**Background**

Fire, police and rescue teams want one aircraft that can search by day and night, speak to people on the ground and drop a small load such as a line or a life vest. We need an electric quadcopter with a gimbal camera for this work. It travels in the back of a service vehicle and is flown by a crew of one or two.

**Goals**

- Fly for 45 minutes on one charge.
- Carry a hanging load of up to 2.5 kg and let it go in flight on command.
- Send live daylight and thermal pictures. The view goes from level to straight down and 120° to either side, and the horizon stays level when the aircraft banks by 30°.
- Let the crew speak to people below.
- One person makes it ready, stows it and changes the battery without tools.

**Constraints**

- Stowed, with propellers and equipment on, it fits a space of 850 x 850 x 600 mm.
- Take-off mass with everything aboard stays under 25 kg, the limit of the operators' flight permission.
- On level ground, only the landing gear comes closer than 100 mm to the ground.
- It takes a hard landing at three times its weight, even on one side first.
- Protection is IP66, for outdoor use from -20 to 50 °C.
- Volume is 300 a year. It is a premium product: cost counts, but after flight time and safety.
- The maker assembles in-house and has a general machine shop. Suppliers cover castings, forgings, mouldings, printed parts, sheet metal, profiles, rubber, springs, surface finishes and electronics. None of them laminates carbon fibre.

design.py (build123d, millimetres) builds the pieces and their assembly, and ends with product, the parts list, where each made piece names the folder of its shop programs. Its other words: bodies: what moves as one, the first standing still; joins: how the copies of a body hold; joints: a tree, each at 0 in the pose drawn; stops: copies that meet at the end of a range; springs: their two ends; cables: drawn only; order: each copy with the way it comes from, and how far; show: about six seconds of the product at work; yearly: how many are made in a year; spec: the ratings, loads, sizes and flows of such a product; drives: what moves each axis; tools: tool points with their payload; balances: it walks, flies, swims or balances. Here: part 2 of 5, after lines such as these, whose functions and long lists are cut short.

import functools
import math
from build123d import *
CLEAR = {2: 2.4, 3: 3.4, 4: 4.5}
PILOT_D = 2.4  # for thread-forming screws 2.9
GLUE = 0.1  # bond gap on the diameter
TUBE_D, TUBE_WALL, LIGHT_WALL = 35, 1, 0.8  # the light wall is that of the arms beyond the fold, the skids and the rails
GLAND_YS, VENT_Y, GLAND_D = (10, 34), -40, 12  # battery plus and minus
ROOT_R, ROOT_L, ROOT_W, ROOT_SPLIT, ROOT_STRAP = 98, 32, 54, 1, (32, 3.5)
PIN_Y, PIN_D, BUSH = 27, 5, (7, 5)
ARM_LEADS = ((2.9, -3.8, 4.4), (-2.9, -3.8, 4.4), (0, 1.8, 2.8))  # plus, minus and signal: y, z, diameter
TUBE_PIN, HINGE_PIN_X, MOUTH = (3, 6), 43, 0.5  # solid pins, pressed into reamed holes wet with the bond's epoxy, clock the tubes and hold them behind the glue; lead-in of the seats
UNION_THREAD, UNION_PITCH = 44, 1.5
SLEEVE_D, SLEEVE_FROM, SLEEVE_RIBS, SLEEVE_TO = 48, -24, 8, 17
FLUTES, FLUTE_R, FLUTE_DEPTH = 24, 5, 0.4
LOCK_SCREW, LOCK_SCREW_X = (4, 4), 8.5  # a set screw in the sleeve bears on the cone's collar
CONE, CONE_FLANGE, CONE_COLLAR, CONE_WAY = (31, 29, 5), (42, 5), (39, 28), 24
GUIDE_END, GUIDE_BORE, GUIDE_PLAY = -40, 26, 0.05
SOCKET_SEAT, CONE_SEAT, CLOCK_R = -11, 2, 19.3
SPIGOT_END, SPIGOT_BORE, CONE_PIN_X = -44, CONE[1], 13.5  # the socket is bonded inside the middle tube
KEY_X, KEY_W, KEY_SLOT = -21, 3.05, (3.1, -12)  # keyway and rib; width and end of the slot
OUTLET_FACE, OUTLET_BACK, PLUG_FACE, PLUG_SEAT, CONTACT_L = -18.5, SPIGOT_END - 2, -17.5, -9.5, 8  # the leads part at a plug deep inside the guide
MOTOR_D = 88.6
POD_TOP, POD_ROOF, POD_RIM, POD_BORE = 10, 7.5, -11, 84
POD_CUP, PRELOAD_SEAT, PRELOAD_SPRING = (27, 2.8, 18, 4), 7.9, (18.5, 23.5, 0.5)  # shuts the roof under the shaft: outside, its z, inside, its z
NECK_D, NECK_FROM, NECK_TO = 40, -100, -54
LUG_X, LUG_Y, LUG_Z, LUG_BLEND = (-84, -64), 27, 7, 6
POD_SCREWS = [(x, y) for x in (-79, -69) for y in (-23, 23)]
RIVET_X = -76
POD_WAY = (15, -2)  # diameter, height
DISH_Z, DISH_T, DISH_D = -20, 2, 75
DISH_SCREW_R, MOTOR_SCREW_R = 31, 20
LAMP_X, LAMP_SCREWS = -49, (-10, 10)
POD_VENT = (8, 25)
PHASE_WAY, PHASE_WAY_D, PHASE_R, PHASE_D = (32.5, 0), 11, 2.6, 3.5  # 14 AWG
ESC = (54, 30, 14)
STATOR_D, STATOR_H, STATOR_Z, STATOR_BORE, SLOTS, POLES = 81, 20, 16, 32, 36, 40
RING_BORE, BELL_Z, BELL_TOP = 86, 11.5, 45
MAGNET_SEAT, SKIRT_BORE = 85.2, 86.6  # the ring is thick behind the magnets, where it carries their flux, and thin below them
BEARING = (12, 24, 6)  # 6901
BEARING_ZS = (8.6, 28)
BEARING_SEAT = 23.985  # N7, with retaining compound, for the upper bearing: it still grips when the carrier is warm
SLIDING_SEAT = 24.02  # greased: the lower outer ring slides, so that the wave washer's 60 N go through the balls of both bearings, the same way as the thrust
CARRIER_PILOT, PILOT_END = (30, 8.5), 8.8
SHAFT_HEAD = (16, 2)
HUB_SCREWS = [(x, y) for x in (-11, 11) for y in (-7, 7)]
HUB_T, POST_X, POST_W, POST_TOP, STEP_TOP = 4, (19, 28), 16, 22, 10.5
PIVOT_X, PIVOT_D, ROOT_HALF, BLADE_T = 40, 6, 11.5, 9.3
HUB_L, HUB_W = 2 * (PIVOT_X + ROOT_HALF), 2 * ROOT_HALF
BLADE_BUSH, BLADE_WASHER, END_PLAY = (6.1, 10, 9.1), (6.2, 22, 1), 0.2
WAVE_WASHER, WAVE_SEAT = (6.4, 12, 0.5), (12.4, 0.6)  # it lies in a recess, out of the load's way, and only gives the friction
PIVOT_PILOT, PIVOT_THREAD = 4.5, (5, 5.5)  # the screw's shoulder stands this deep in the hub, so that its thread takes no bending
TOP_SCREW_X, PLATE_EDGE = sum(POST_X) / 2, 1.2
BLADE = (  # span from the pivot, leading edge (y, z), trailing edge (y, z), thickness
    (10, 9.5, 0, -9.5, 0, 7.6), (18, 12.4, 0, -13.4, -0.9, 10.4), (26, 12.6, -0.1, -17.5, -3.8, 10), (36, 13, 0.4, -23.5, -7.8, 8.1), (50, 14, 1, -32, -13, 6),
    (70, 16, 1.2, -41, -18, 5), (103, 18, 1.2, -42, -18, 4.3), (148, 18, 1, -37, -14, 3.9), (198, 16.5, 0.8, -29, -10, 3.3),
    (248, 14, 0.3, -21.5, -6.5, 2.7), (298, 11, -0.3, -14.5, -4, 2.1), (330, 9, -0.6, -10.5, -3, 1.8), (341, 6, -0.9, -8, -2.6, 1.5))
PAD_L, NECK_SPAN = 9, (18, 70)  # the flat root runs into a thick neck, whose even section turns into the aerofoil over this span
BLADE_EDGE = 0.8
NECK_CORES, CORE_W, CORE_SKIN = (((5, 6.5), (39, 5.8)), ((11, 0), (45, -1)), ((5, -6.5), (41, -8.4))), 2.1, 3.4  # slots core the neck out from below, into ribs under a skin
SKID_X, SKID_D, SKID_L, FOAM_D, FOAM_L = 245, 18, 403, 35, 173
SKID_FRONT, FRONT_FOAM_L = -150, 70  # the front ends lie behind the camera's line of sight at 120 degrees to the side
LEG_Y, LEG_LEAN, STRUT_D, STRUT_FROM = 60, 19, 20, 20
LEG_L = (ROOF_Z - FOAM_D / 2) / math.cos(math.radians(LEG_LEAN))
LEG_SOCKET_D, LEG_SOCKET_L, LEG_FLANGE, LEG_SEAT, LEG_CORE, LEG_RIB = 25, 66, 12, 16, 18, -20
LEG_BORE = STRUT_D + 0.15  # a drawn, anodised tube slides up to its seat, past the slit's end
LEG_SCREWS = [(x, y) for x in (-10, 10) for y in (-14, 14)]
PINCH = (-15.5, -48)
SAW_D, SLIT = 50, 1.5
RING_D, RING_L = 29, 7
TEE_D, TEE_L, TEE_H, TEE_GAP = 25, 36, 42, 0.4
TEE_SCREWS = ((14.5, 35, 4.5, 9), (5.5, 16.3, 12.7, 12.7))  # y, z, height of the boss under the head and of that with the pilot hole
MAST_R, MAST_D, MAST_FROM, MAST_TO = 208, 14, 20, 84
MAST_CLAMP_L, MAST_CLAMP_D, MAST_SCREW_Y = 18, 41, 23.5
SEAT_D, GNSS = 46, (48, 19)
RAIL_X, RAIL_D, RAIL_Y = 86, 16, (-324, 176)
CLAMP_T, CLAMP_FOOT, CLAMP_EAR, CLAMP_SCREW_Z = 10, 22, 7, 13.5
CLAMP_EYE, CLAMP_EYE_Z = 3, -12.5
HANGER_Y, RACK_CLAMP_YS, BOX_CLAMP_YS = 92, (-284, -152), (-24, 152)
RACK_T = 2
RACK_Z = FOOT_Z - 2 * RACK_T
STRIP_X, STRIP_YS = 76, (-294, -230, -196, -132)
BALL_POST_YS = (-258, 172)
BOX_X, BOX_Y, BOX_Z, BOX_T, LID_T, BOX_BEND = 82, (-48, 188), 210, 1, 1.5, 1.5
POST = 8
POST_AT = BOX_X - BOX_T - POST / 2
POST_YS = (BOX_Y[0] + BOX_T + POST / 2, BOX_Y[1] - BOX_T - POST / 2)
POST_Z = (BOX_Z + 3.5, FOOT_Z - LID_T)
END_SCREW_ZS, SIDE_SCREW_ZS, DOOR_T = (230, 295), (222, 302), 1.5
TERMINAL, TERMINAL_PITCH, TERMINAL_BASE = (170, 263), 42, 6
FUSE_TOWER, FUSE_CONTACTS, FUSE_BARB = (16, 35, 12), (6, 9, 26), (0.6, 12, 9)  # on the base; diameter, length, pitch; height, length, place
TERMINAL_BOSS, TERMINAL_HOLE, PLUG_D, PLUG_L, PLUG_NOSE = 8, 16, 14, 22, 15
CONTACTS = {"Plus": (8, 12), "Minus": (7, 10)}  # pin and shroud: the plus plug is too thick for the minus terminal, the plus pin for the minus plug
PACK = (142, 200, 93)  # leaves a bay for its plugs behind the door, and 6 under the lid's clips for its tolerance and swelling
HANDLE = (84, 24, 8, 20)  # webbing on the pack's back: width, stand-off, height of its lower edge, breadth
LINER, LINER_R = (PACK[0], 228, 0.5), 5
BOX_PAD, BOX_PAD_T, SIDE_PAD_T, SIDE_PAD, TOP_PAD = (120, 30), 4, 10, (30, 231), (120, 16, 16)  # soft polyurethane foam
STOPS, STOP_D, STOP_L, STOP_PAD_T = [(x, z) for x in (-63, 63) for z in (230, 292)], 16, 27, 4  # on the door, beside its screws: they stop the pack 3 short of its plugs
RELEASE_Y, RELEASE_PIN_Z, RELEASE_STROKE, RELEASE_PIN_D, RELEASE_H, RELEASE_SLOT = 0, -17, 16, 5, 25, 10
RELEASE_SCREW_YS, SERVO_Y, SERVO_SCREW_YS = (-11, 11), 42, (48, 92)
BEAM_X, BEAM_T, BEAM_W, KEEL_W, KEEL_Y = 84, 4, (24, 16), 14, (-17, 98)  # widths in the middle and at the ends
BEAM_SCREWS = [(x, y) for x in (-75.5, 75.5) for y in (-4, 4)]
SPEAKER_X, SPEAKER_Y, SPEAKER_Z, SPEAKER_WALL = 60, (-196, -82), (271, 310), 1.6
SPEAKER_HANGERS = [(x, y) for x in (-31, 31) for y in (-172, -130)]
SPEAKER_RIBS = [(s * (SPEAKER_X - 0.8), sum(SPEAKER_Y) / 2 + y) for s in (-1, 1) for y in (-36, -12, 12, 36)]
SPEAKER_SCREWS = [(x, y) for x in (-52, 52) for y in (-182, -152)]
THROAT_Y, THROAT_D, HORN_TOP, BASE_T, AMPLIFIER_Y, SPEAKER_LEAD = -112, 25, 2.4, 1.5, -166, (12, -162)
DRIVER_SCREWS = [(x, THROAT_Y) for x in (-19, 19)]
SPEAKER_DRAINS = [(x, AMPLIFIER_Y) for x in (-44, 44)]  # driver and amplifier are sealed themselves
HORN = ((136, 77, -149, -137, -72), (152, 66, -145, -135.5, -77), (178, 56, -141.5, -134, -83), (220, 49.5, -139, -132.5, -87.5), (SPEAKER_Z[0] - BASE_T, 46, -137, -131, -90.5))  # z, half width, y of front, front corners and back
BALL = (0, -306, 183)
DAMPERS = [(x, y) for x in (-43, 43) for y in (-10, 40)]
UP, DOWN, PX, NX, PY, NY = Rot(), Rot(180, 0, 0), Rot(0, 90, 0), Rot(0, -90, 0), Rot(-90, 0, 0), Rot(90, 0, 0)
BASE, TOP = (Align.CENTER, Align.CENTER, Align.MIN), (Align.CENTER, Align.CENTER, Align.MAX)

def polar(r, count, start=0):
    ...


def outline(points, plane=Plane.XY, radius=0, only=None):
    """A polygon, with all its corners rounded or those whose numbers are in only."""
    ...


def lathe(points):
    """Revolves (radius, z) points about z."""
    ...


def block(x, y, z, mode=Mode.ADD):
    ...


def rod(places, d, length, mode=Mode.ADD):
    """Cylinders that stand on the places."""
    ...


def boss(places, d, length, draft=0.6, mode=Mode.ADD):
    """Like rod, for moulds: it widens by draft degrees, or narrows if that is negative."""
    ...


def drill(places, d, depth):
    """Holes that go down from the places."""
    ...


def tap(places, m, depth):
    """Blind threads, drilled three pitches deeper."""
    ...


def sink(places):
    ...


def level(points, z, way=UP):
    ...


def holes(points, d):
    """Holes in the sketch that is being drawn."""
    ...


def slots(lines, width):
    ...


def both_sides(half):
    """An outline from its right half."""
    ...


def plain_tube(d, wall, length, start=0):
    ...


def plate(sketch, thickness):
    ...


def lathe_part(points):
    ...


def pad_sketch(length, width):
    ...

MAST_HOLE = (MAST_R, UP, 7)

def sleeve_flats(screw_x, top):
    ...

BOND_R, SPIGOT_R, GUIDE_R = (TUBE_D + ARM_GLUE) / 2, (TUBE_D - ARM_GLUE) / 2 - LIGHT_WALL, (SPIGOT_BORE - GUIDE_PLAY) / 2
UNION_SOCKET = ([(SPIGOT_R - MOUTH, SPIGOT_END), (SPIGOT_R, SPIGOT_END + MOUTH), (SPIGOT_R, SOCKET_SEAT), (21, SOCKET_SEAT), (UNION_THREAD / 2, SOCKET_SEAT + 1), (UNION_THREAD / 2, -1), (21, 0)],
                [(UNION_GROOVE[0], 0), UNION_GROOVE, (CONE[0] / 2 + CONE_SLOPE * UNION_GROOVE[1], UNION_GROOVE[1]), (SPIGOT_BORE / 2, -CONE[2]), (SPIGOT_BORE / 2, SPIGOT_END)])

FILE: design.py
UNION_CONE = ([(GUIDE_R - MOUTH, GUIDE_END), (GUIDE_R, GUIDE_END + 2 * MOUTH), (GUIDE_R, -CONE[2]), ((CONE[0] - GUIDE_PLAY) / 2, 0), (CONE_FLANGE[0] / 2, 0), (CONE_FLANGE[0] / 2, CONE_FLANGE[1]), (CONE_COLLAR[0] / 2, CONE_FLANGE[1]),
               (CONE_COLLAR[0] / 2, CONE_COLLAR[1] - 0.5), (CONE_COLLAR[0] / 2 - 0.5, CONE_COLLAR[1])],
              [(BOND_R + 0.4, CONE_COLLAR[1]), (BOND_R, CONE_COLLAR[1] - 0.4), (BOND_R, CONE_SEAT), (CONE_WAY / 2, CONE_SEAT), (CONE_WAY / 2, PLUG_SEAT), (GUIDE_BORE / 2, PLUG_SEAT), (GUIDE_BORE / 2, GUIDE_END)])
SLEEVE_THREAD = (SOCKET_SEAT - 1, 1)
KEY_HOLE, LOCK_HOLE = Pos(0, SPIGOT_R, KEY_X) * PY, Pos(SLEEVE_D / 2, 0, LOCK_SCREW_X) * PX
CONE_PINS = [Pos(0, 0, CONE_PIN_X) * side * Pos(0, 0, CONE_COLLAR[0] / 2) for side in (PX, NX)]
LOCK_SLEEVE = ([(SLEEVE_D / 2 - 0.5, SLEEVE_FROM), (SLEEVE_D / 2, SLEEVE_FROM + 0.5), (SLEEVE_D / 2, SLEEVE_RIBS), (21.2, SLEEVE_TO)],
               [(19.7, SLEEVE_TO), (19.7, CONE_FLANGE[1]), (22.2, CONE_FLANGE[1]), (22.2, SLEEVE_THREAD[1]), (UNION_THREAD / 2, SLEEVE_THREAD[1]),
                (UNION_THREAD / 2, SLEEVE_THREAD[0]), (22.2, SLEEVE_THREAD[0]), (22.2, SLEEVE_FROM)])


def make_union_socket():
    with BuildPart() as socket:
        lathe(sum(UNION_SOCKET, []))
        drill([(CLOCK_R, 0, 0)], 2.1, 3.6)
        drill([KEY_HOLE], *TUBE_PIN)
    return socket.part


def key_slot_sketch():
    """Seen from +y, with the sketch's x along the arm."""
    width, end = KEY_SLOT
    with BuildSketch() as slot:
        with Locations(((GUIDE_END - width + end) / 2, 0)):
            SlotOverall(end - GUIDE_END + width, width)
    return slot.sketch


def make_union_cone():
    with BuildPart() as cone:
        lathe(sum(UNION_CONE, []))
        drill([Pos(CLOCK_R, 0, 0) * DOWN], 2, 2.5)
        drill([Pos(CLOCK_R, 0, 0) * DOWN], 1.9, 3.1)
        drill(CONE_PINS, *TUBE_PIN)
        extrude(Plane((0, 0, 0), (0, 0, 1), (0, 1, 0)) * key_slot_sketch(), amount=SPIGOT_R, dir=(0, 1, 0), mode=Mode.SUBTRACT)
    return cone.part


UNION_CONTACTS = [*[((-z, 1.6 * y), 3.5) for y, z, _ in ARM_LEADS[:2]], *[((-4, y), 1) for y in (-4.5, -1.5, 1.5, 4.5)]]  # place, diameter


def make_union_outlet():  # the live half: its flange seats on the socket's end, and its nose enters the guide
    flange, body, nose, step = SPIGOT_R - MOUTH, (SPIGOT_BORE - GLUE) / 2, GUIDE_BORE / 2 - 0.1, GUIDE_END - 1
    with BuildPart() as outlet:
        lathe([(0, OUTLET_BACK), (flange, OUTLET_BACK), (flange, SPIGOT_END), (body, SPIGOT_END), (body, step), (nose, step), (nose, OUTLET_FACE - MOUTH), (nose - MOUTH, OUTLET_FACE), (0, OUTLET_FACE)])
        block((-KEY_W / 2, KEY_W / 2), (TUBE_D / 2 - TUBE_PIN[1] - 0.3, nose + 1), (KEY_X - TUBE_PIN[0], OUTLET_FACE), Mode.SUBTRACT)
        for place, d in UNION_CONTACTS:
            drill(level([place], OUTLET_FACE), d + 0.1, CONTACT_L)
            with Locations((*place, OUTLET_FACE)):
                Cone(d / 2, d / 2 + MOUTH, 2 * MOUTH, align=TOP, mode=Mode.SUBTRACT)
    return outlet.part


def make_union_plug():  # seats on the shoulder in the guide
    with BuildPart() as plug:
        rod([(0, 0, PLUG_FACE)], GUIDE_BORE - GLUE, PLUG_SEAT - PLUG_FACE)
        block((-KEY_W / 2, KEY_W / 2), (0, GUIDE_R - 0.3), (PLUG_FACE, KEY_SLOT[1] - KEY_SLOT[0] / 2))
        for place, d in UNION_CONTACTS:
            rod(level([place], PLUG_FACE, DOWN), d, CONTACT_L)
        chamfer(plug.edges().group_by(Axis.Z)[0], 0.3)
    return plug.part


def make_lock_sleeve():
    with BuildPart() as sleeve:
        lathe(sum(LOCK_SLEEVE, []))
        rod(level(polar(SLEEVE_D / 2 + FLUTE_R - FLUTE_DEPTH, FLUTES), SLEEVE_FROM), 2 * FLUTE_R, SLEEVE_TO - SLEEVE_FROM, Mode.SUBTRACT)
        drill([LOCK_HOLE], LOCK_SCREW[0], 6)
    return sleeve.part


# ======== Pods and motors
def neck_section(side):
    """Half of the tube clamp with its lugs, seen along the arm: above (1) or below (-1) the split."""
    r, blend = NECK_D / 2, LUG_BLEND + 0.2
    centre = Vector(math.sqrt((r + blend) ** 2 - (LUG_Z + blend) ** 2), side * (LUG_Z + blend))
    touch = centre * (r / (r + blend))
    with BuildSketch() as section:
        Circle(r)
        add(outline(both_sides([(LUG_Y, 0), (LUG_Y, side * LUG_Z), (centre.X, side * LUG_Z), (touch.X, touch.Y)])))
        holes([(centre.X, centre.Y), (-centre.X, centre.Y)], 2 * blend)
        with Locations((0, side * (15 + ROOT_SPLIT / 2))):
            Rectangle(60, 30, mode=Mode.INTERSECT)
        Circle(TUBE_D / 2, mode=Mode.SUBTRACT)
    return Plane.YZ.offset(NECK_FROM) * section.sketch


def neck_plan(end):
    """The clamp in plan: lugs between two waists."""
    w, (a, b) = NECK_D / 2 + 0.5, LUG_X
    half = [(NECK_FROM, w), (a, w), (a, LUG_Y + 2), (b, LUG_Y + 2), (b, w), (end, w)]
    return outline([*half, *[(x, -y) for x, y in half[::-1]]], radius=3.1, only=[1, 4, 7, 10])


DISH_SCREWS, MOTOR_SCREWS = polar(DISH_SCREW_R, 4, 45), polar(MOTOR_SCREW_R, 4, 45)
NECK_END = -45
POD_SEAL, POD_GROOVE = (POD_BORE, 1), POD_BORE + 2.5


def make_pod():
    with BuildPart() as clamp:
        extrude(neck_section(-1), amount=NECK_TO - NECK_FROM)
        extrude(neck_plan(NECK_TO), amount=30, both=True, mode=Mode.INTERSECT)
    with BuildPart() as pod:
        with BuildSketch(Plane.XY.offset(POD_RIM)) as top:
            Circle(MOTOR_D / 2)
            with Locations((NECK_TO / 2, 0)):
                Rectangle(-NECK_TO, NECK_D + 1)
            fillet([v for v in top.vertices() if NECK_TO < v.X < 0], 16)
        extrude(amount=POD_TOP - POD_RIM)
        block((NECK_TO, NECK_END), (-NECK_D / 2 - 0.5, NECK_D / 2 + 0.5), (-NECK_D / 2, POD_RIM))
        add(clamp.part)
        with BuildSketch(Plane.XY.offset(POD_ROOF)) as room:  # for the controller, round the bosses of the cover
            Circle(POD_BORE / 2)
            with PolarLocations(DISH_SCREW_R + 10, 4, 45):
                SlotCenterToCenter(20, 7, mode=Mode.SUBTRACT)
            fillet([v for v in room.vertices() if math.hypot(v.X, v.Y) > POD_BORE / 2 - 0.01 and abs(v.Y) > 1], 4.2)
        extrude(amount=POD_RIM - POD_ROOF, mode=Mode.SUBTRACT)
        rod([(0, 0, POD_RIM)], POD_BORE, 2.5, Mode.SUBTRACT)
        rod([(0, 0, POD_RIM)], POD_GROOVE, 0.8, Mode.SUBTRACT)  # O-ring
        rod([(0, 0, POD_CUP[1])], POD_CUP[0], POD_ROOF - POD_CUP[1])
        drill([(0, 0, POD_TOP)], CARRIER_PILOT[0], POD_TOP - CARRIER_PILOT[1])
        drill([(0, 0, POD_TOP)], BEARING[1], POD_TOP - PRELOAD_SEAT)
        drill([(0, 0, POD_TOP)], POD_CUP[2], POD_TOP - POD_CUP[3])
        drill(level(MOTOR_SCREWS, POD_TOP), CLEAR[4], POD_TOP - POD_ROOF)
        drill(level([PHASE_WAY], POD_TOP), PHASE_WAY_D, POD_TOP - POD_ROOF)
        drill([Pos(NECK_TO, 0, POD_WAY[1]) * NX], POD_WAY[0], 18)
        tap(level(DISH_SCREWS, POD_RIM + 2.5, DOWN), 3, 8)
        tap([Pos(LAMP_X, y, -NECK_D / 2) * DOWN for y in LAMP_SCREWS], 3, 7)
        drill([Pos(LAMP_X, 0, -NECK_D / 2) * DOWN], 4.2, 14)
        drill(level(POD_SCREWS, 0), 3, 12)
    return pod.part


def make_pod_cap():
    with BuildPart() as cap:
        extrude(neck_section(1), amount=NECK_TO - 0.5 - NECK_FROM)
        extrude(neck_plan(NECK_TO), amount=30, both=True, mode=Mode.INTERSECT)
        rod(level(POD_SCREWS, LUG_Z - 1.5), 6, 15, Mode.SUBTRACT)
        drill(level(POD_SCREWS, LUG_Z), CLEAR[3], LUG_Z)
        drill([(RIVET_X, 0, NECK_D / 2)], 4, 5)
        sleeve_flats(RIVET_X, NECK_D / 2)
    return cap.part


DISH_SEAT = POD_RIM + 2.5
POD_COVER = ([(0, DISH_Z), (DISH_D / 2 - 1, DISH_Z), (DISH_D / 2, DISH_Z + 1), (DISH_D / 2, -15), (43.9, -12), (43.9, POD_RIM), (POD_BORE / 2 - 0.05, POD_RIM), (POD_BORE / 2 - 0.05, DISH_SEAT - 0.7), (POD_BORE / 2 - 0.55, DISH_SEAT - 0.2)],
             [(40.5, DISH_SEAT - 0.2), (40.5, -11.8), (36, -14), (36, DISH_Z + DISH_T), (0, DISH_Z + DISH_T)])


def make_pod_cover():
    with BuildPart() as cover:
        lathe(sum(POD_COVER, []))
        drill(level(DISH_SCREWS, DISH_Z + DISH_T), CLEAR[3], DISH_T)
        drill(level([POD_VENT], DISH_Z + DISH_T), 5, DISH_T)
    return cover.part


def make_tube_bung():
    """Shuts the outer tube and the pod's way, and grips the leads; z points out of the tube, x downward."""
    bore = TUBE_D / 2 - LIGHT_WALL
    with BuildPart() as bung:
        lathe([(0, 0), (bore + 0.4, 0), (bore + 0.4, -3), (bore - 0.2, -5.5), (14.8, -5.5), (14.6, -2.5), (0, -2.5)])
        boss([(-POD_WAY[1], 0, 0)], POD_WAY[0] + 0.7, 5, -5)
        for y, z, d in ARM_LEADS:
            drill([(-z, y, 5)], d - 0.3, 8)
    return bung.part


PHASES = polar(PHASE_R, 3)


def make_phase_seal():
    with BuildPart() as seal:
        lathe([(0, 1), (PHASE_WAY_D / 2 + 1, 1), (PHASE_WAY_D / 2 + 1, 0), (PHASE_WAY_D / 2 + 0.4, 0), (PHASE_WAY_D / 2 + 0.4, -2.5), (PHASE_WAY_D / 2 - 0.3, -3.5), (0, -3.5)])
        drill(level(PHASES, 1), PHASE_D - 0.2, 4.5)
    return seal.part


def make_speed_controller():  # potted
    with BuildPart() as esc:
        extrude(pad_sketch(*ESC[:2]), amount=ESC[2])
        fillet(esc.edges().group_by(Axis.Z)[-1], 1.5)
    return esc.part


def make_pod_vent():
    """A membrane vent with its cap on a tether; z points out of the cover."""
    with BuildPart() as vent:
        lathe([(1, -4), (2.5, -4), (2.5, 0), (4.5, 0), (4.5, 6.5), (0, 6.5), (0, 1), (1, 1)])
        with Locations(Rot(0, 0, 50)):
            block((0, 18), (-2, 2), (4.6, 6))
            with Locations((18, 0, 4)):
                Cylinder(6, 5, align=BASE)
                Cylinder(3, 7.5, align=BASE)
    return vent.part


def make_lamp():
    """z points down from the neck."""
    with BuildPart() as lamp:
        with BuildSketch():
            with Locations((5, 0)):
                RectangleRounded(20, 30, 3)
        extrude(amount=11)
        fillet(lamp.edges().group_by(Axis.Z)[-1], 2)
        with Locations((11, 0, 11)), GridLocations(1, 5, 1, 5):
            Box(10, 1.5, 3, mode=Mode.SUBTRACT)
        drill([(0, y, 11) for y in LAMP_SCREWS], 6, 8)
        drill([(0, y, 11) for y in LAMP_SCREWS], CLEAR[3], 11)
    return lamp.part


SEAT_TOP = BEARING_ZS[1] + BEARING[2]
CARRIER = ([(CARRIER_PILOT[0] / 2 - 0.4, PILOT_END), (CARRIER_PILOT[0] / 2 - 0.02, PILOT_END + 0.4), (CARRIER_PILOT[0] / 2 - 0.02, POD_TOP), (25, POD_TOP), (25, STATOR_Z), (STATOR_BORE / 2 - 0.02, STATOR_Z),
            (STATOR_BORE / 2 - 0.02, STATOR_Z + STATOR_H - 0.5), (STATOR_BORE / 2 - 0.5, STATOR_Z + STATOR_H)],
           [(10.5, STATOR_Z + STATOR_H), (10.5, SEAT_TOP), (BEARING_SEAT / 2, SEAT_TOP), (BEARING_SEAT / 2, BEARING_ZS[1] - 0.5), (SLIDING_SEAT / 2, BEARING_ZS[1] - 1), (SLIDING_SEAT / 2, PILOT_END + 0.4), (SLIDING_SEAT / 2 + 0.4, PILOT_END)])
CARRIER_HOLES, CARRIER_HOLE_D = polar(MOTOR_SCREW_R + 0.5, 4), 7


def make_stator_carrier():
    with BuildPart() as carrier:
        lathe(sum(CARRIER, []))
        drill(level(MOTOR_SCREWS, STATOR_Z), 4, STATOR_Z - POD_TOP)
        drill(level(CARRIER_HOLES, STATOR_Z), CARRIER_HOLE_D, STATOR_Z - POD_TOP)
    return carrier.part


def make_stator():
    with BuildPart() as stator:
        with BuildSketch():
            Circle(STATOR_D / 2)
            Circle(STATOR_BORE / 2, mode=Mode.SUBTRACT)
            with PolarLocations(34.5, SLOTS):
                Rectangle(13, 3, mode=Mode.SUBTRACT)
            holes(polar(22, 8, 22.5), 8)
        extrude(amount=STATOR_H)
    return stator.part


def make_winding():
    with BuildPart() as winding:
        with BuildSketch():
            with PolarLocations(33.7, SLOTS):
                Rectangle(10, 2.9)
        extrude(amount=STATOR_H)
        for z in (-2.5, STATOR_H):
            lathe([(28.5, z), (39, z), (39, z + 2.5), (28.5, z + 2.5)])
    return winding.part


def make_magnets():  # 40 poles on a thin keeper
    with BuildPart() as magnets:
        with BuildSketch():
            Circle(MAGNET_SEAT / 2 - 0.03)
            Circle(STATOR_D / 2 + 0.4, mode=Mode.SUBTRACT)
            with PolarLocations(MAGNET_SEAT / 2 - 1.5, POLES):
                Rectangle(2, 1, mode=Mode.SUBTRACT)
        extrude(amount=STATOR_H)
    return magnets.part


RING_TOP, MAGNET_TOP = BELL_TOP - 2, STATOR_Z + STATOR_H
FLUX_RING = ([(MOTOR_D / 2 - 0.3, BELL_Z), (MOTOR_D / 2, BELL_Z + 0.3), (MOTOR_D / 2, RING_TOP - 0.3), (MOTOR_D / 2 - 0.3, RING_TOP)],
             [(RING_BORE / 2 + 0.3, RING_TOP), (RING_BORE / 2, RING_TOP - 0.3), (RING_BORE / 2, MAGNET_TOP + (RING_BORE - MAGNET_SEAT) / 2), (MAGNET_SEAT / 2, MAGNET_TOP),
              (MAGNET_SEAT / 2, STATOR_Z), (SKIRT_BORE / 2, STATOR_Z - (SKIRT_BORE - MAGNET_SEAT) / 2), (SKIRT_BORE / 2, BELL_Z)])
BELL_BOSS, BELL_RIM = (16.5, 37.5), (41.3, 39.5)
BELL_CAP = ([(7.6, SEAT_TOP), (7.6, BELL_BOSS[1]), (BELL_BOSS[0], BELL_BOSS[1]), (BELL_BOSS[0], BELL_RIM[1]), (RING_BORE / 2 - 0.4, BELL_RIM[1]), (RING_BORE / 2 - 0.02, BELL_RIM[1] + 0.4), (RING_BORE / 2 - 0.02, RING_TOP),
             (MOTOR_D / 2, RING_TOP), (MOTOR_D / 2, BELL_TOP - 1), (MOTOR_D / 2 - 1, BELL_TOP)], [(6.8, BELL_TOP), (6, BELL_TOP - 0.8), (6, SEAT_TOP)])


def make_flux_ring():
    return lathe_part(sum(FLUX_RING, []))


def make_bell_cap():
    with BuildPart() as cap:
        lathe(sum(BELL_CAP, []))
        with BuildSketch(Plane.XY.offset(RING_TOP)):
            Circle(BELL_RIM[0])
            Circle(BELL_BOSS[0], mode=Mode.SUBTRACT)
        extrude(amount=-10, mode=Mode.SUBTRACT)
        drill(level(HUB_SCREWS, BELL_TOP), 3, 10)
    return cap.part


SHAFT_END = BEARING_ZS[0] + 0.2
SHAFT = [(0, BELL_TOP + SHAFT_HEAD[1]), (SHAFT_HEAD[0] / 2 - 0.5, BELL_TOP + SHAFT_HEAD[1]), (SHAFT_HEAD[0] / 2 - 0.02, BELL_TOP + SHAFT_HEAD[1] - 0.5), (SHAFT_HEAD[0] / 2 - 0.02, BELL_TOP), (6.62, BELL_TOP), (6.2, BELL_TOP - 0.18),
         (6.02, BELL_TOP - 0.6), (6.02, SEAT_TOP + 1.5), (BEARING[0] / 2, SEAT_TOP + 1), (BEARING[0] / 2, SHAFT_END + 0.5), (BEARING[0] / 2 - 0.5, SHAFT_END), (0, SHAFT_END)]


def make_motor_shaft():
    with BuildPart() as shaft:
        lathe(SHAFT)
        tap([Pos(0, 0, SHAFT_END) * DOWN], 5, 10)
    return shaft.part


BALL_TRACK, RING_PARTING = (9, 1.4), (15.8, 16.1)  # radii of the track and of a ball; diameters where the rings part


def make_bearing_inner_ring():
    with BuildPart() as ring:
        add(make_ring(BEARING[0], RING_PARTING[0], BEARING[2]))
        with Locations((0, 0, BEARING[2] / 2)):
            Torus(BALL_TRACK[0], BALL_TRACK[1] + 0.05, mode=Mode.SUBTRACT)
    return ring.part


def make_bearing_outer_ring():
    with BuildPart() as ring:
        add(make_ring(RING_PARTING[1], *BEARING[1:]))
        with Locations((0, 0, BEARING[2] / 2)):
            Torus(*BALL_TRACK)
    return ring.part


SPACER_L = BEARING_ZS[1] - BEARING_ZS[0] - BEARING[2]
INNER_SPACER = (15, 1.45, SPACER_L)


def make_inner_spacer():
    return plain_tube(*INNER_SPACER)


# ======== Propellers
def make_hub():
    with BuildPart() as hub:
        with BuildSketch():
            SlotOverall(HUB_L, HUB_W)
        extrude(amount=HUB_T)
        for s in (-1, 1):
            start, end, w = s * POST_X[0], s * PIVOT_X, POST_W / 2
            with BuildSketch():  # the step that carries the blade
                add(outline([(start, -w), (s * POST_X[1], -w - 2), (end, -ROOT_HALF), (end, ROOT_HALF), (s * POST_X[1], w + 2), (start, w)], radius=1.5, only=[0, 5]))
                with Locations((end, 0)):
                    Circle(ROOT_HALF)
            extrude(amount=STEP_TOP)
            with BuildSketch():
                with Locations((s * TOP_SCREW_X, 0)):
                    RectangleRounded(POST_X[1] - POST_X[0], POST_W, 2)
            extrude(amount=POST_TOP)
            tap([(s * TOP_SCREW_X, 0, POST_TOP)], 3, 10)
            drill([(s * PIVOT_X, 0, STEP_TOP)], *WAVE_SEAT)
            drill([(s * PIVOT_X, 0, STEP_TOP)], PIVOT_D + 0.02, PIVOT_PILOT)
            drill([(s * PIVOT_X, 0, STEP_TOP)], PIVOT_THREAD[0], STEP_TOP)
        drill([(0, 0, HUB_T)], SHAFT_HEAD[0], HUB_T)
        drill(level(HUB_SCREWS, HUB_T), CLEAR[3], HUB_T)
    return hub.part


def hub_plate_sketch():
    with BuildSketch() as top:
        Rectangle(2 * PIVOT_X, POST_W + 3)
        with Locations((-PIVOT_X, 0), (PIVOT_X, 0)):
            Circle(ROOT_HALF)
        fillet([v for v in top.vertices() if abs(v.Y) > 1], 10)
    return top.sketch


def make_hub_plate():
    with BuildPart() as top:
        extrude(hub_plate_sketch(), amount=HUB_T)
        chamfer(top.edges().group_by(Axis.Z)[-1], PLATE_EDGE)
        for s in (-1, 1):
            drill([(s * PIVOT_X, 0, HUB_T)], PIVOT_D + 0.1, HUB_T)
            drill([(s * TOP_SCREW_X, 0, HUB_T)], CLEAR[3], HUB_T)
            sink([(s * TOP_SCREW_X, 0, HUB_T)])
    return top.part


def aerofoil(span, lead_y, lead_z, trail_y, trail_z, thickness, hand):
    """A section with thin blunt edges, where the mould parts: even and full in the neck, flat-bottomed further out."""
    lead, trail, half = Vector(span, hand * lead_y, lead_z), Vector(span, hand * trail_y, trail_z), Vector(0, 0, BLADE_EDGE / 2)
    out = min(max((span - NECK_SPAN[0]) / (NECK_SPAN[1] - NECK_SPAN[0]), 0), 1)
    rise = [(f, neck + (wing - neck) * out) for f, neck, wing in ((0, 0, 0), (0.05, 0.45, 0.45), (0.15, 0.8, 0.8), (0.33, 1, 1), (0.55, 1, 0.85), (0.8, 0.7, 0.44), (1, 0, 0))]
    above = 0.5 + 0.35 * out
    back, face = [[lead + (trail - lead) * f + half * s + Vector(0, 0, share * h * (thickness - BLADE_EDGE)) for f, h in rise] for s, share in ((1, above), (-1, above - 1))]
    along = [f for f, _ in rise]
    return Wire([Edge.make_spline(back, parameters=along), Edge.make_line(back[-1], face[-1]), Edge.make_spline(face[::-1], parameters=[1 - f for f in along[::-1]]), Edge.make_line(face[0], back[0])])

@functools.cache
def blade_body(hand):
    """x runs from the pivot to the tip. hand 1 turns anticlockwise."""
    with BuildPart() as body:
        loft([Face(aerofoil(*row, hand)) for row in BLADE])
        with BuildSketch():
            with Locations((PAD_L / 2, 0)):
                SlotCenterToCenter(PAD_L, 2 * ROOT_HALF)
        extrude(amount=BLADE_T / 2, both=True)
    return body.part


def neck_cores(hand, width=CORE_W, skin=CORE_SKIN):
    with BuildPart() as cores:
        with BuildSketch(Plane.XY.offset(-12)):
            for (x0, y0), (x1, y1) in NECK_CORES:
                SlotCenterPoint(((x0 + x1) / 2, hand * (y0 + y1) / 2), (x1, hand * y1), width)
        extrude(amount=18, taper=1)
        add(Pos(0, 0, -skin) * blade_body(hand), mode=Mode.INTERSECT)
    return cores.part


def blade(hand):
    with BuildPart() as part:
        add(blade_body(hand))
        add(neck_cores(hand), mode=Mode.SUBTRACT)
        drill([(0, 0, BLADE_T / 2)], BLADE_BUSH[1] + GLUE, BLADE_T)
    return part.part


def make_blade_ccw():
    return blade(1)


def make_blade_cw():
    return blade(-1)


BLADE_BUSH_R, BLADE_BUSH_L = BLADE_BUSH[1] / 2, BLADE_BUSH[2]
BLADE_BUSH_PROFILE = [(BLADE_BUSH_R - 0.3, 0), (BLADE_BUSH_R, 0.3), (BLADE_BUSH_R, BLADE_BUSH_L - 0.3), (BLADE_BUSH_R - 0.3, BLADE_BUSH_L), (BLADE_BUSH[0] / 2, BLADE_BUSH_L), (BLADE_BUSH[0] / 2, 0)]


def make_blade_bush():
    return lathe_part(BLADE_BUSH_PROFILE)


def make_pivot_screw():
    """Low-head shoulder screw; z = 0 on the hub's step."""
    top, (m, length) = POST_TOP + HUB_T - STEP_TOP, PIVOT_THREAD
    r, tip = PIVOT_D / 2 - 0.01, -PIVOT_PILOT - length
    with BuildPart() as screw:
        lathe([(0, tip), (m / 2 - 0.4, tip), (m / 2, tip + 0.4), (m / 2, -PIVOT_PILOT), (r, -PIVOT_PILOT), (r, top), (5, top), (5, top + 1), (3.5, top + 2.2), (0, top + 2.2)])
        hex_socket(top + 2.2, 3, 2)
    return screw.part


# ======== Landing gear
def make_leg_socket():
    """Its origin is the middle of the face that bears under the body; z runs along the strut."""
    r = LEG_SOCKET_D / 2
    with BuildPart() as socket:
        with BuildSketch(Plane.XY.offset(-LEG_FLANGE)):
            with Locations((-2.5, 0)):
                RectangleRounded(35, 37, 5)
        extrude(amount=25)
        with BuildSketch(Plane.XY.offset(-LEG_FLANGE)):
            Circle(r)
            add(outline([(LEG_RIB, -6), (-5, -11.45), (-5, 11.45), (LEG_RIB, 6)], radius=2, only=[0, 3]))
        extrude(amount=LEG_FLANGE - LEG_SOCKET_L + 10)
        rod([(0, 0, -LEG_SOCKET_L)], LEG_SOCKET_D - 0.4, 10)
        split(bisect_by=Plane(Rot(0, LEG_LEAN, 0)), keep=Keep.BOTTOM)
        rod([(0, 0, -LEG_SOCKET_L)], LEG_BORE, LEG_SOCKET_L - LEG_SEAT, Mode.SUBTRACT)
        rod([(0, 0, -LEG_SEAT)], LEG_CORE, 2 * LEG_SEAT, Mode.SUBTRACT)
        with BuildSketch(Plane.XZ):  # sawn slit
            with Locations((-SAW_D / 2 - 6, -LEG_SOCKET_L + 3)):
                SlotCenterToCenter(36, SAW_D, rotation=90)
        extrude(amount=SLIT / 2, both=True, mode=Mode.SUBTRACT)
        pinch = Pos(PINCH[0], 0, PINCH[1])
        drill([pinch * NY], 3, 12)
        rod([pinch * NY], CLEAR[3], 12, Mode.SUBTRACT)
        rod([pinch * Pos(0, -5, 0) * NY], 6, 10, Mode.SUBTRACT)
        for x, y in LEG_SCREWS:
            drill([Rot(0, LEG_LEAN, 0) * Pos(x, y)], 4, 11 if x > 0 else 18)
    return socket.part


STRUT = (STRUT_D, 1, round(LEG_L - LEG_SEAT - STRUT_FROM, 1), STRUT_FROM)
SKID = (SKID_D, LIGHT_WALL, SKID_L - 4, 2 - SKID_L / 2)
FOAM = (FOAM_D, (FOAM_D - SKID_D + 0.6) / 2, FOAM_L)  # stretched over the skid
LEG_RING = ([(RING_D / 2 - 0.8, 0), (RING_D / 2, 0.8), (RING_D / 2, RING_L - 0.8), (RING_D / 2 - 0.8, RING_L)], [((STRUT_D + GLUE) / 2, RING_L), ((STRUT_D + GLUE) / 2, 0)])
SKID_PLUG_R = (SKID_D - GLUE) / 2 - LIGHT_WALL
SKID_PLUG = [(0, 0), (SKID_D / 2 - 0.4, 0), (SKID_D / 2, -0.4), (SKID_D / 2, -2), (SKID_PLUG_R, -2), (SKID_PLUG_R, -9.5), (SKID_PLUG_R - 0.5, -10), (0, -10)]


def make_strut():
    return plain_tube(*STRUT)


def make_skid():
    return plain_tube(*SKID)


def make_skid_sleeve():
    return plain_tube(*FOAM)


def make_front_skid_sleeve():
    return plain_tube(*FOAM[:2], FRONT_FOAM_L)


def make_leg_ring():
    return lathe_part(sum(LEG_RING, []))


def make_skid_plug():
    return lathe_part(SKID_PLUG)


def tee_body():
    """Half of the tee before its seats are taken out; it lies on the +x side."""
    with BuildPart() as tee:
        Cylinder(TEE_D / 2, TEE_L + 2, rotation=(90, 0, 0))
        Cylinder(TEE_D / 2 - 0.2, TEE_H + 1, align=BASE)
        block((-20, TEE_GAP), (-30, 30), (-30, 60), Mode.SUBTRACT)
        for y, z, head, pilot in TEE_SCREWS:
            for side, height in ((-1, head), (1, pilot)):
                with Locations(Pos(TEE_GAP, side * y, z) * PX):
                    Cone(4.1, 3.8, height - TEE_GAP, align=BASE)
        ends = [(-TEE_L / 2, -20), (TEE_L / 2, -20), (TEE_L / 2, 20), (25, 20), (25, TEE_H), (-25, TEE_H), (-25, 20), (-TEE_L / 2, 20)]
        extrude(outline(ends, Plane.YZ), amount=14, taper=1.5, mode=Mode.INTERSECT)
    return tee.part


def make_tee_half():
    y, z, *_ = TEE_SCREWS[1]
    with BuildPart() as tee:
        add(tee_body())
        Cylinder(STRUT_D / 2, TEE_H + 1, align=BASE, mode=Mode.SUBTRACT)
        boss([Pos(TEE_GAP, side * y, z) * PX for side in (-1, 1)], 2 * (STRUT_FROM - z) - 0.18, 10)  # the strut stands on these
        Cylinder(SKID_D / 2, TEE_L + 2, rotation=(90, 0, 0), mode=Mode.SUBTRACT)
        for side, d, draft in ((-1, CLEAR[3] - 0.2, 0.6), (1, PILOT_D + 0.2, -0.6)):
            boss([Pos(TEE_GAP, side * y, z) * PX for y, z, *_ in TEE_SCREWS], d, 13, draft, Mode.SUBTRACT)
    return tee.part


# ======== Mast
def mast_clamp(top):
    side = 1 if top else -1
    with BuildPart() as clamp:
        Cylinder(MAST_CLAMP_D / 2, MAST_CLAMP_L, rotation=(0, 90, 0))
        with BuildSketch():
            RectangleRounded(MAST_CLAMP_L - 6, 2 * MAST_SCREW_Y + 9, 3)
        extrude(amount=10 if top else 5, both=True)
        if top:
            Cylinder(MAST_D / 2 + 1.8, MAST_FROM + 12, align=BASE)
            rod([(0, 0, MAST_FROM)], MAST_D + 0.2, 12, Mode.SUBTRACT)
            rod([(0, 0, 0)], MAST_HOLE[2], MAST_FROM, Mode.SUBTRACT)
        block((-20, 20), (-40, 40), (side * ROOT_SPLIT / 2, -side * 30), Mode.SUBTRACT)
        Cylinder(TUBE_D / 2, MAST_CLAMP_L, rotation=(0, 90, 0), mode=Mode.SUBTRACT)
        drill([(0, s * MAST_SCREW_Y, 10) for s in (-1, 1)], PILOT_D if top else CLEAR[3], 15)
    return clamp.part


def make_mast_foot():
    return mast_clamp(True)


def make_mast_strap():
    return mast_clamp(False)


MAST = (MAST_D, 1, MAST_TO - MAST_FROM, MAST_FROM)
ANTENNA_SEAT = ([(MAST_D / 2 + 1.3, -6), (SEAT_D / 2 - 9, 0), (SEAT_D / 2, 1), (SEAT_D / 2, 2.5)], [(4, 2.5), (4, 0), ((MAST_D + GLUE) / 2, 0), ((MAST_D + GLUE) / 2, -6)])


def make_mast():
    return plain_tube(*MAST)


def make_antenna_seat():
    return lathe_part(sum(ANTENNA_SEAT, []))


def make_gnss():
    size, height = GNSS
    with BuildPart() as gnss:
        with BuildSketch():
            RectangleRounded(size, size, 13)
        extrude(amount=height)
        fillet(gnss.edges().group_by(Axis.Z)[-1], 9)
        fillet(gnss.edges().group_by(Axis.Z)[0], 6)
    return gnss.part


# ======== Rails and rack
RAIL = (RAIL_D, LIGHT_WALL, RAIL_Y[1] - RAIL_Y[0] - 2, RAIL_Y[0] + 1)
CLAMP_SLIT = 2.6


def make_rail():
    return plain_tube(*RAIL)


def make_rail_plug():
    grip = RAIL_D / 2 - LIGHT_WALL + 0.25
    return lathe_part([(0, 1), (7.5, 1), (RAIL_D / 2, 0.5), (RAIL_D / 2, 0), (grip, 0), (grip, -7), (6.5, -8), (5, -8), (5, -1), (0, -1)])


def make_rail_clamp():
    """The rail runs along y; the foot points down."""
    with BuildPart() as clamp:
        with BuildSketch(Plane.XZ) as section:
            Circle(RAIL_D / 2 + 3.5)
            add(outline(both_sides([(9, -CLAMP_FOOT), (9, -CLAMP_FOOT + 3), (6.5, -12), (CLAMP_EAR, 0), (CLAMP_EAR, 17.5)])))
            fillet([v for v in section.vertices() if 5 < abs(v.Y) < 10], 3.2)
            fillet([v for v in section.vertices() if v.Y > 17], 2)
            Circle(RAIL_D / 2, mode=Mode.SUBTRACT)
            Rectangle(CLAMP_SLIT, 20, align=(Align.CENTER, Align.MIN), mode=Mode.SUBTRACT)
            holes([(0, CLAMP_EYE_Z)], CLAMP_EYE)
        extrude(amount=CLAMP_T / 2, both=True)
        drill([Pos(0, 0, CLAMP_SCREW_Z) * PX], 3, 10)
        rod([Pos(0, 0, CLAMP_SCREW_Z) * PX], CLEAR[3], 10, Mode.SUBTRACT)
        tap([Pos(0, 0, -CLAMP_FOOT) * DOWN], 4, 9.8)
    return clamp.part


def make_thumb_screw(length):
    """Knurled, high form, M3."""
    with BuildPart() as screw:
        lathe([(0, -length), (1.2, -length), (1.5, 0.3 - length), (1.5, 0), (3, 0), (3, 5), (5.7, 5), (6, 5.3), (6, 7.2), (5.7, 7.5), (0, 7.5)])
        rod(level(polar(6.3, 18), 5), 1.2, 2.5, Mode.SUBTRACT)
    return screw.part


GIMBAL_POSTS = [(x, BALL[1] + y) for x, y in DAMPERS]
STRIP_SCREWS = [(x, y) for x in (-STRIP_X, STRIP_X) for y in STRIP_YS]


def rack_sketch():
    half = [(0, -368), (24, -365), (43, -324), (74, -324), (74, -314), (81, -314), (81, -122), (43, -122), (26, -88), (0, -86)]
    with BuildSketch() as rack:
        add(outline(both_sides(half)[1:9] + both_sides(half)[10:], radius=22, only=[0, 7, 8, 15]))
        for s in (-1, 1):
            slots([((s * a, b), (s * c, d)) for a, b, c, d in ((8, -145, 62, -145), (62, -210, 28, -238), (22, -254, 62, -254), (9, -299, 27, -299))], 5)
            slots([((s * a, b), (s * c, d)) for a, b, c, d in ((44, -184, 60, -184), (12, -220, 24, -220), (11, -283, 26, -283), (50, -285, 58, -285), (44, -160, 54, -160), (9, -162, 15, -162))], 10)
            slots([((s * a, b), (s * c, d)) for a, b, c, d in ((52, -240, 63, -230), (9, -239, 13, -239), (8, -131, 19, -131), (44, -132, 62, -132), (9, -314, 28, -314), (57, -269, 63, -269), (56, -304, 62, -304))], 10)
            slots([((s * 7, -328), (s * 23, -328)), ((s * 18, -269), (s * 30, -269)), ((s * 22, -186), (s * 31, -186))], 7)
            add(outline([(s * 5, -114), (s * 26, -114), (s * 5, -96)], radius=2), mode=Mode.SUBTRACT)
        slots([((-44, -200), (44, -200)), ((-12, -183), (12, -183))], 5)
        slots([((-8, -343), (8, -343))], 14)
        holes([*GIMBAL_POSTS, *STRIP_SCREWS, *SPEAKER_HANGERS], CLEAR[3])
        holes([(0, BALL_POST_YS[0])], CLEAR[4])
    return rack.sketch


def make_rack_plate():
    return plate(rack_sketch(), RACK_T)


STRIP_MID = sum(STRIP_YS) / len(STRIP_YS)


def strip_sketch():
    """For the +x side, about the middle of its screws."""
    with BuildSketch() as strip:
        with Locations(((71 + 104) / 2, STRIP_MID)):
            RectangleRounded(104 - 71, STRIP_YS[-1] - STRIP_YS[0] + 12, 3)
        holes([(STRIP_X, y) for y in STRIP_YS], CLEAR[3])
        holes([(RAIL_X, y) for y in RACK_CLAMP_YS], CLEAR[4])
        slots([((98.5, STRIP_MID + 23 * k - 6), (98.5, STRIP_MID + 23 * k + 6)) for k in range(-3, 4)], 5)
        slots([((85, STRIP_MID + 36 * k - 12), (85, STRIP_MID + 36 * k + 12)) for k in (-1, 0, 1)], 6)
    return strip.sketch


def make_rack_strip():
    return plate(strip_sketch(), RACK_T)


POST_BALL = (8.5, 30, 3.5)  # radius, height of its centre, radius of the neck
POST_FOOT = (10, 6, 19)  # radius, heights at which its cone starts and ends


def make_ball_post():
    r, z, neck = POST_BALL
    foot, foot_top, cone_top = POST_FOOT
    with BuildPart() as post:
        lathe([(0, 0), (foot, 0), (foot, foot_top), (neck, cone_top), (neck, z), (0, z)])
        with Locations((0, 0, z)):
            Sphere(r)
        tap([DOWN], 4, 8)
    return post.part


# ======== Battery box; x and y as in the aircraft
BOX_POSTS = [(x, y) for x in (-POST_AT, POST_AT) for y in POST_YS]
TERMINAL_SCREW_ZS = [TERMINAL[1] + s * TERMINAL_PITCH / 2 for s in (-1, 1)]
TRAY_SIDE_HOLES = [*[(y, z, CLEAR[3]) for y in POST_YS for z in SIDE_SCREW_ZS], *[(TERMINAL[0], z, CLEAR[3]) for z in TERMINAL_SCREW_ZS], (*TERMINAL, TERMINAL_HOLE)]
RELEASE_HOLES = [(0, y) for y in (*RELEASE_SCREW_YS, *SERVO_SCREW_YS)]
TRAY_FLOOR_HOLES = [(x, RELEASE_Y + y) for x, y in BEAM_SCREWS]
TRAY_SLOTS = [((s * 18, y), (s * 46, y)) for s in (-1, 1) for y in range(-20, 160, 20)]  # they drain the box and air the sealed pack
PAD_YS = (-26, 140)
LID_WINDOW, LID_WINDOW_Y = (90, 70, 12), 89  # under the belly, to air the pack
LID_WAYS = list(zip((12, -12), GLAND_YS))  # for the battery leads
LEAD_DROP, CLIP_Y, CLIP_X, CLIP_EAR = 4, 64, 42, 8.5  # the leads lie in clamps and clips under the lid
LEAD_X = BOX_X - BOX_T - 4.6
CLAMP_HOLES = [(s * POST_AT, CLIP_Y) for s in (1, -1)]
LEAD_CLAMPS = [Pos(s * (POST_AT - CLIP_EAR), CLIP_Y, POST_Z[1]) * Rot(0, 0, 90 - 90 * s) * DOWN for s in (1, -1)]
LEAD_CLIPS = [Pos(s * CLIP_X, y, POST_Z[1]) * Rot(0, 0, 90) * DOWN for s, y in zip((1, -1), GLAND_YS)]


def u_section(half, height, t, r):
    """A bent channel, open upward, with its outside at y = 0 and x = +-half."""
    with BuildSketch() as section:
        add(outline([(-half, height), (-half, 0), (half, 0), (half, height)], radius=r + t, only=[1, 2]))
        add(outline([(t - half, height + 1), (t - half, t), (half - t, t), (half - t, height + 1)], radius=r, only=[1, 2]), mode=Mode.SUBTRACT)
    return section.sketch


def make_battery_tray():
    with BuildPart() as tray:
        extrude(Plane.XZ.offset(-BOX_Y[1]) * Pos(0, BOX_Z) * u_section(BOX_X, POST_Z[1] - BOX_Z, BOX_T, BOX_BEND), amount=BOX_Y[1] - BOX_Y[0], dir=(0, -1, 0))
        for y, z, d in TRAY_SIDE_HOLES:
            drill([Pos(BOX_X, y, z) * PX], d, 2 * BOX_X)
        with BuildSketch(Plane.XY.offset(BOX_Z)):
            for a, b in TRAY_SLOTS:
                SlotCenterPoint((Vector(a) + Vector(b)) / 2, b, 10)
            with Locations(*TRAY_FLOOR_HOLES):
                Circle(CLEAR[3] / 2)
        extrude(amount=BOX_T, mode=Mode.SUBTRACT)
    return tray.part


def lid_sketch():
    half = [(BOX_X, BOX_Y[0])]
    for y in BOX_CLAMP_YS:
        half += [(BOX_X, y - 14), (RAIL_X + 14, y - 9), (RAIL_X + 14, y + 9), (BOX_X, y + 14)]
    with BuildSketch() as lid:
        add(outline(both_sides([*half, (BOX_X, BOX_Y[1])]), radius=1.5))
        holes(BOX_POSTS + CLAMP_HOLES, CLEAR[3])
        holes([*[(x, y) for x in (-RAIL_X, RAIL_X) for y in BOX_CLAMP_YS], (0, BALL_POST_YS[1])], CLEAR[4])
        holes(LID_WAYS, GROMMETS["Lid grommet"][0])
        with Locations((0, LID_WINDOW_Y)):
            RectangleRounded(*LID_WINDOW, mode=Mode.SUBTRACT)
    return lid.sketch


def make_battery_lid():
    return plate(lid_sketch(), LID_T)


def end_wall_sketch():
    x = BOX_X - BOX_T - 0.2
    with BuildSketch() as wall:
        add(outline([(-x, BOX_Z + BOX_T + 0.2), (x, BOX_Z + BOX_T + 0.2), (x, POST_Z[1] - 0.2), (-x, POST_Z[1] - 0.2)], radius=2))
        holes([(s * POST_AT, z) for s in (-1, 1) for z in END_SCREW_ZS], CLEAR[3])
    return wall.sketch


def make_end_wall():
    return plate(end_wall_sketch(), BOX_T)


def door_sketch():
    with BuildSketch() as door:
        add(end_wall_sketch())
        holes(STOPS, CLEAR[3])
    return door.sketch


def make_battery_door():
    return plate(door_sketch(), DOOR_T)


def make_box_post():
    with BuildPart() as post:
        block((-POST / 2, POST / 2), (-POST / 2, POST / 2), POST_Z)
        tap([(0, 0, POST_Z[1])], 3, 9)
        drill([Pos(0, POST / 2, z) * PY for z in END_SCREW_ZS], 3, POST)
        drill([Pos(POST / 2, 0, z) * PX for z in SIDE_SCREW_ZS], 3, POST)
    return post.part


def make_battery_pad():
    return plate(pad_sketch(*BOX_PAD), BOX_PAD_T)


def make_side_pad():
    return plate(pad_sketch(*BOX_PAD), SIDE_PAD_T)


def make_top_pad():
    with BuildPart() as foam:
        Box(*TOP_PAD, align=BASE)
    return foam.part


STOP_PILOT = 13


def make_battery_stop():  # z points from the door to the pack
    with BuildPart() as stop:
        rod([UP], STOP_D, STOP_L)
        drill([DOWN], PILOT_D, STOP_PILOT)
    return stop.part


def make_door_pad():  # on each stop: presses the pack forward
    with BuildPart() as foam:
        rod([UP], STOP_D, STOP_PAD_T)
    return foam.part


def make_liner():  # the pack slides in on it, off the edges of the floor's slots; acrylic tape holds it
    with BuildPart() as liner:
        with BuildSketch():
            RectangleRounded(*LINER[:2], LINER_R)
        extrude(amount=LINER[2])
    return liner.part


def make_lead_clip(ear=0):  # z points away from the lid, and the lead runs along y
    with BuildPart() as clip:
        block((-4.4, max(4.4, ear + 3.6)), (-5, 5), (0, 2 * LEAD_DROP))
        fillet(clip.edges().filter_by(Axis.Y).group_by(Axis.Z)[-1], 2)
        drill([Pos(0, 5, LEAD_DROP) * PY], 6.8, 10)
        if ear:
            rod([(ear, 0, 0)], 3, 9, Mode.SUBTRACT)
    return clip.part


def make_battery():
    width, reach, z, breadth = HANDLE
    with BuildPart() as pack:
        Box(*PACK, align=BASE)
        fillet(pack.edges(), 4)
        with BuildSketch(Plane.XY.offset(z)):
            with Locations((0, PACK[1] / 2)):
                RectangleRounded(width, 2 * reach, 10)
                RectangleRounded(width - 4, 2 * reach - 4, 8, mode=Mode.SUBTRACT)
        extrude(amount=breadth)
    return pack.part


def terminal_cover():
    with BuildPart() as cover:
        loft([outline([(-11, -h), (11, -h), (11, h), (-11, h)], Plane.XY.offset(z), 2) for z, h in ((TERMINAL_BASE, 23), (20, 18))], ruled=True)
        with Locations((-5, 0, 20), (5, 0, 20)):
            Box(5, 28, 3, mode=Mode.SUBTRACT)
        for side in (-1, 1):
            extrude(outline([(-17, 7), (17, 7), (12, 17), (-12, 17)], Plane.YZ.offset(side * 11), 2), amount=1, both=True, mode=Mode.SUBTRACT)
    return cover.part


def fuse_tower(play=0):
    """What the service plug clicks on to."""
    (width, length, top), (barb, barb_l, z) = FUSE_TOWER, FUSE_BARB
    x, y = width / 2 + play, length / 2 + play
    with BuildPart() as tower:
        block((-x, x), (-y, y), (TERMINAL_BASE, top + play))
        extrude(outline(both_sides([(x, z - 0.6), (x + barb, z), (x, z + 1.5)]), Plane.XZ), amount=barb_l / 2 + play, both=True)
    return tower.part


FUSE_PINS = level([(0, s * FUSE_CONTACTS[2] / 2) for s in (-1, 1)], FUSE_TOWER[2])


def make_service_plug():
    d, length, _ = FUSE_CONTACTS
    with BuildPart() as plug:
        add(terminal_cover())
        add(fuse_tower(0.05), mode=Mode.SUBTRACT)
        rod([pin * Pos(0, 0, 1 - length) for pin in FUSE_PINS], d, length)
    return plug.part


def make_terminal(pole):
    """A single-pole feed-through, the black one with a fixed cover; z points out of the wall, y upward."""
    pin, shroud = CONTACTS[pole]
    with BuildPart() as terminal:
        extrude(pad_sketch(24, TERMINAL_PITCH + 9), amount=TERMINAL_BASE)
        add(fuse_tower() if pole == "Plus" else terminal_cover())
        if pole == "Plus":
            drill(FUSE_PINS, *FUSE_CONTACTS[:2])
        rod([(0, 0, -TERMINAL_BOSS)], TERMINAL_HOLE - 0.4, TERMINAL_BOSS)  # shrouded pin for the pack's plug
        rod([(0, 0, -TERMINAL_BOSS)], shroud, PLUG_NOSE + 1, Mode.SUBTRACT)
        rod([(0, 0, 2 - TERMINAL_BOSS)], pin, PLUG_NOSE)
        drill([Pos(0, s * TERMINAL_PITCH / 2, 0) * DOWN for s in (-1, 1)], 3, 6)
    return terminal.part


def make_battery_plug(pole):  # the live contact is a socket deep in an insulating nose; a waist gives finger and thumb a hold
    pin, nose, r = CONTACTS[pole][0] / 2, CONTACTS[pole][1] / 2 - 0.05, PLUG_D / 2
    return lathe_part([(0, 1), (pin, 1), (pin, PLUG_NOSE), (nose - 0.6, PLUG_NOSE), (nose, PLUG_NOSE - 1), (nose, 0), (r, 0), (r, -3), (r - 1.5, -6), (r - 1.5, 5 - PLUG_L), (r, 2 - PLUG_L), (r, -PLUG_L), (0, -PLUG_L)])


def beam_sketch():
    (middle, end), keel = [w / 2 for w in BEAM_W], KEEL_W / 2
    with BuildSketch() as beam:
        add(outline(both_sides([(keel, KEEL_Y[0]), (keel, -middle), (BEAM_X, -end), (BEAM_X, end), (keel, middle), (keel, KEEL_Y[1])]), radius=2))
    return beam.sketch


def make_release_beam():
    with BuildPart() as beam:
        extrude(beam_sketch(), amount=BEAM_T, dir=(0, 0, 1))
        drill(level(BEAM_SCREWS, BEAM_T), 3, BEAM_T)
        drill(level(RELEASE_HOLES, BEAM_T), CLEAR[3], BEAM_T)
        sink(level(RELEASE_HOLES, BEAM_T))
    return beam.part


def make_release_block():  # z = 0 under the beam
    with BuildPart() as release:
        block((-7, 7), (-16, 16), (-RELEASE_H, 0))
        jaw = RELEASE_SLOT / 2
        extrude(outline([(-jaw, -6), (jaw, -6), (jaw, -30), (-jaw, -30)], Plane.YZ, 3.2, [0, 1]), amount=7, both=True, mode=Mode.SUBTRACT)
        drill([Pos(0, 16, RELEASE_PIN_Z) * PY], BUSH[0], 32)
        tap([(0, y, 0) for y in RELEASE_SCREW_YS], 3, 7)
    return release.part


RELEASE_PIN = [(0, -9.5), (1.7, -9.5), (RELEASE_PIN_D / 2 - 0.03, -8.5), (RELEASE_PIN_D / 2 - 0.03, 20), (0, 20)]


def make_release_pin():
    with BuildPart() as pin:
        lathe(RELEASE_PIN)
        tap([(0, 0, RELEASE_PIN[-1][1])], 3, 7)
    return pin.part


def make_servo_case():
    with BuildPart() as case:
        block((-9, 9), (SERVO_Y, SERVO_Y + 58), (-RELEASE_H, 0))
        fillet(case.edges().filter_by(Axis.Y), 2)
        drill([Pos(0, SERVO_Y, RELEASE_PIN_Z) * NY], 6.1, 34)
        drill([(0, y, 0) for y in SERVO_SCREW_YS], 3, 7)
    return case.part


def make_servo_rod():
    start = RELEASE_PIN[-1][1]
    return lathe_part([(0, start - 5), (1.5, start - 5), (1.5, start), (3, start), (3, SERVO_Y + 34 - RELEASE_STROKE), (0, SERVO_Y + 34 - RELEASE_STROKE)])


# ======== Loudspeaker
def speaker_plan(inset=0):
    with BuildSketch() as sketch:
        with Locations((0, sum(SPEAKER_Y) / 2)):
            RectangleRounded(2 * (SPEAKER_X - inset), SPEAKER_Y[1] - SPEAKER_Y[0] - 2 * inset, 14 - inset)
    return sketch.sketch


def speaker_body(wall=0):
    low, high = SPEAKER_Z
    with BuildPart() as body:
        loft([Pos(0, 0, z) * speaker_plan(inset + wall) for z, inset in ((low, 0), (high - 2 - 0.6 * wall, 0.7), (high - wall, 2.6 - 0.4 * wall))], ruled=True)
    return body.part


def make_speaker_case():
    low, high = SPEAKER_Z
    with BuildPart() as case:
        add(speaker_body())
        boss(level(SPEAKER_RIBS, low), 3.6, high - low - 4, -1.1)
        add(speaker_body(SPEAKER_WALL), mode=Mode.SUBTRACT)
        boss(level(SPEAKER_HANGERS, RACK_Z, DOWN), 7, RACK_Z - high + 1, 2)
        boss(level(SPEAKER_HANGERS, high - 4.5), 6, 3, 10)
        boss(level(SPEAKER_SCREWS, low), 5.8, high - low - 1.5)
        boss(level(SPEAKER_HANGERS, RACK_Z, DOWN), PILOT_D + 0.1, 8.5, -0.6, Mode.SUBTRACT)
        boss(level(SPEAKER_SCREWS, low), PILOT_D + 0.1, 22, -0.6, Mode.SUBTRACT)
        drill([(*SPEAKER_LEAD, high)], GROMMETS["Case grommet"][0], SPEAKER_WALL)
    return case.part


def speaker_base_sketch():
    with BuildSketch() as base:
        add(speaker_plan())
        holes([(0, THROAT_Y)], THROAT_D)
        holes([*SPEAKER_SCREWS, *DRIVER_SCREWS], CLEAR[3])
        holes(SPEAKER_DRAINS, 5)
    return base.sketch


def make_speaker_base():
    return plate(speaker_base_sketch(), BASE_T)


def horn_section(z, half, front, corner, back, wall=0):
    x = half - wall
    with BuildSketch(Plane.XY.offset(z)) as section:
        with BuildLine():
            ThreePointArc((-x, corner + wall), (0, front + wall), (x, corner + wall))
            Polyline((x, corner + wall), (x, back - wall), (-x, back - wall), (-x, corner + wall))
        make_face()
        fillet(section.vertices(), 5 - wall)
    return section.sketch


def horn_body(wall=0):
    with BuildPart() as body:
        loft([horn_section(*row, wall) for row in HORN])
        if wall:
            block((-90, 90), (-160, -60), (HORN[-1][0] - HORN_TOP * wall / SPEAKER_WALL, 280), Mode.SUBTRACT)
    return body.part


def make_horn():
    with BuildPart() as horn:
        add(horn_body())
        add(horn_body(SPEAKER_WALL), mode=Mode.SUBTRACT)
        drill([(0, THROAT_Y, HORN[-1][0])], THROAT_D, HORN_TOP)
        drill(level(DRIVER_SCREWS, HORN[-1][0]), CLEAR[3], HORN_TOP)
    return horn.part
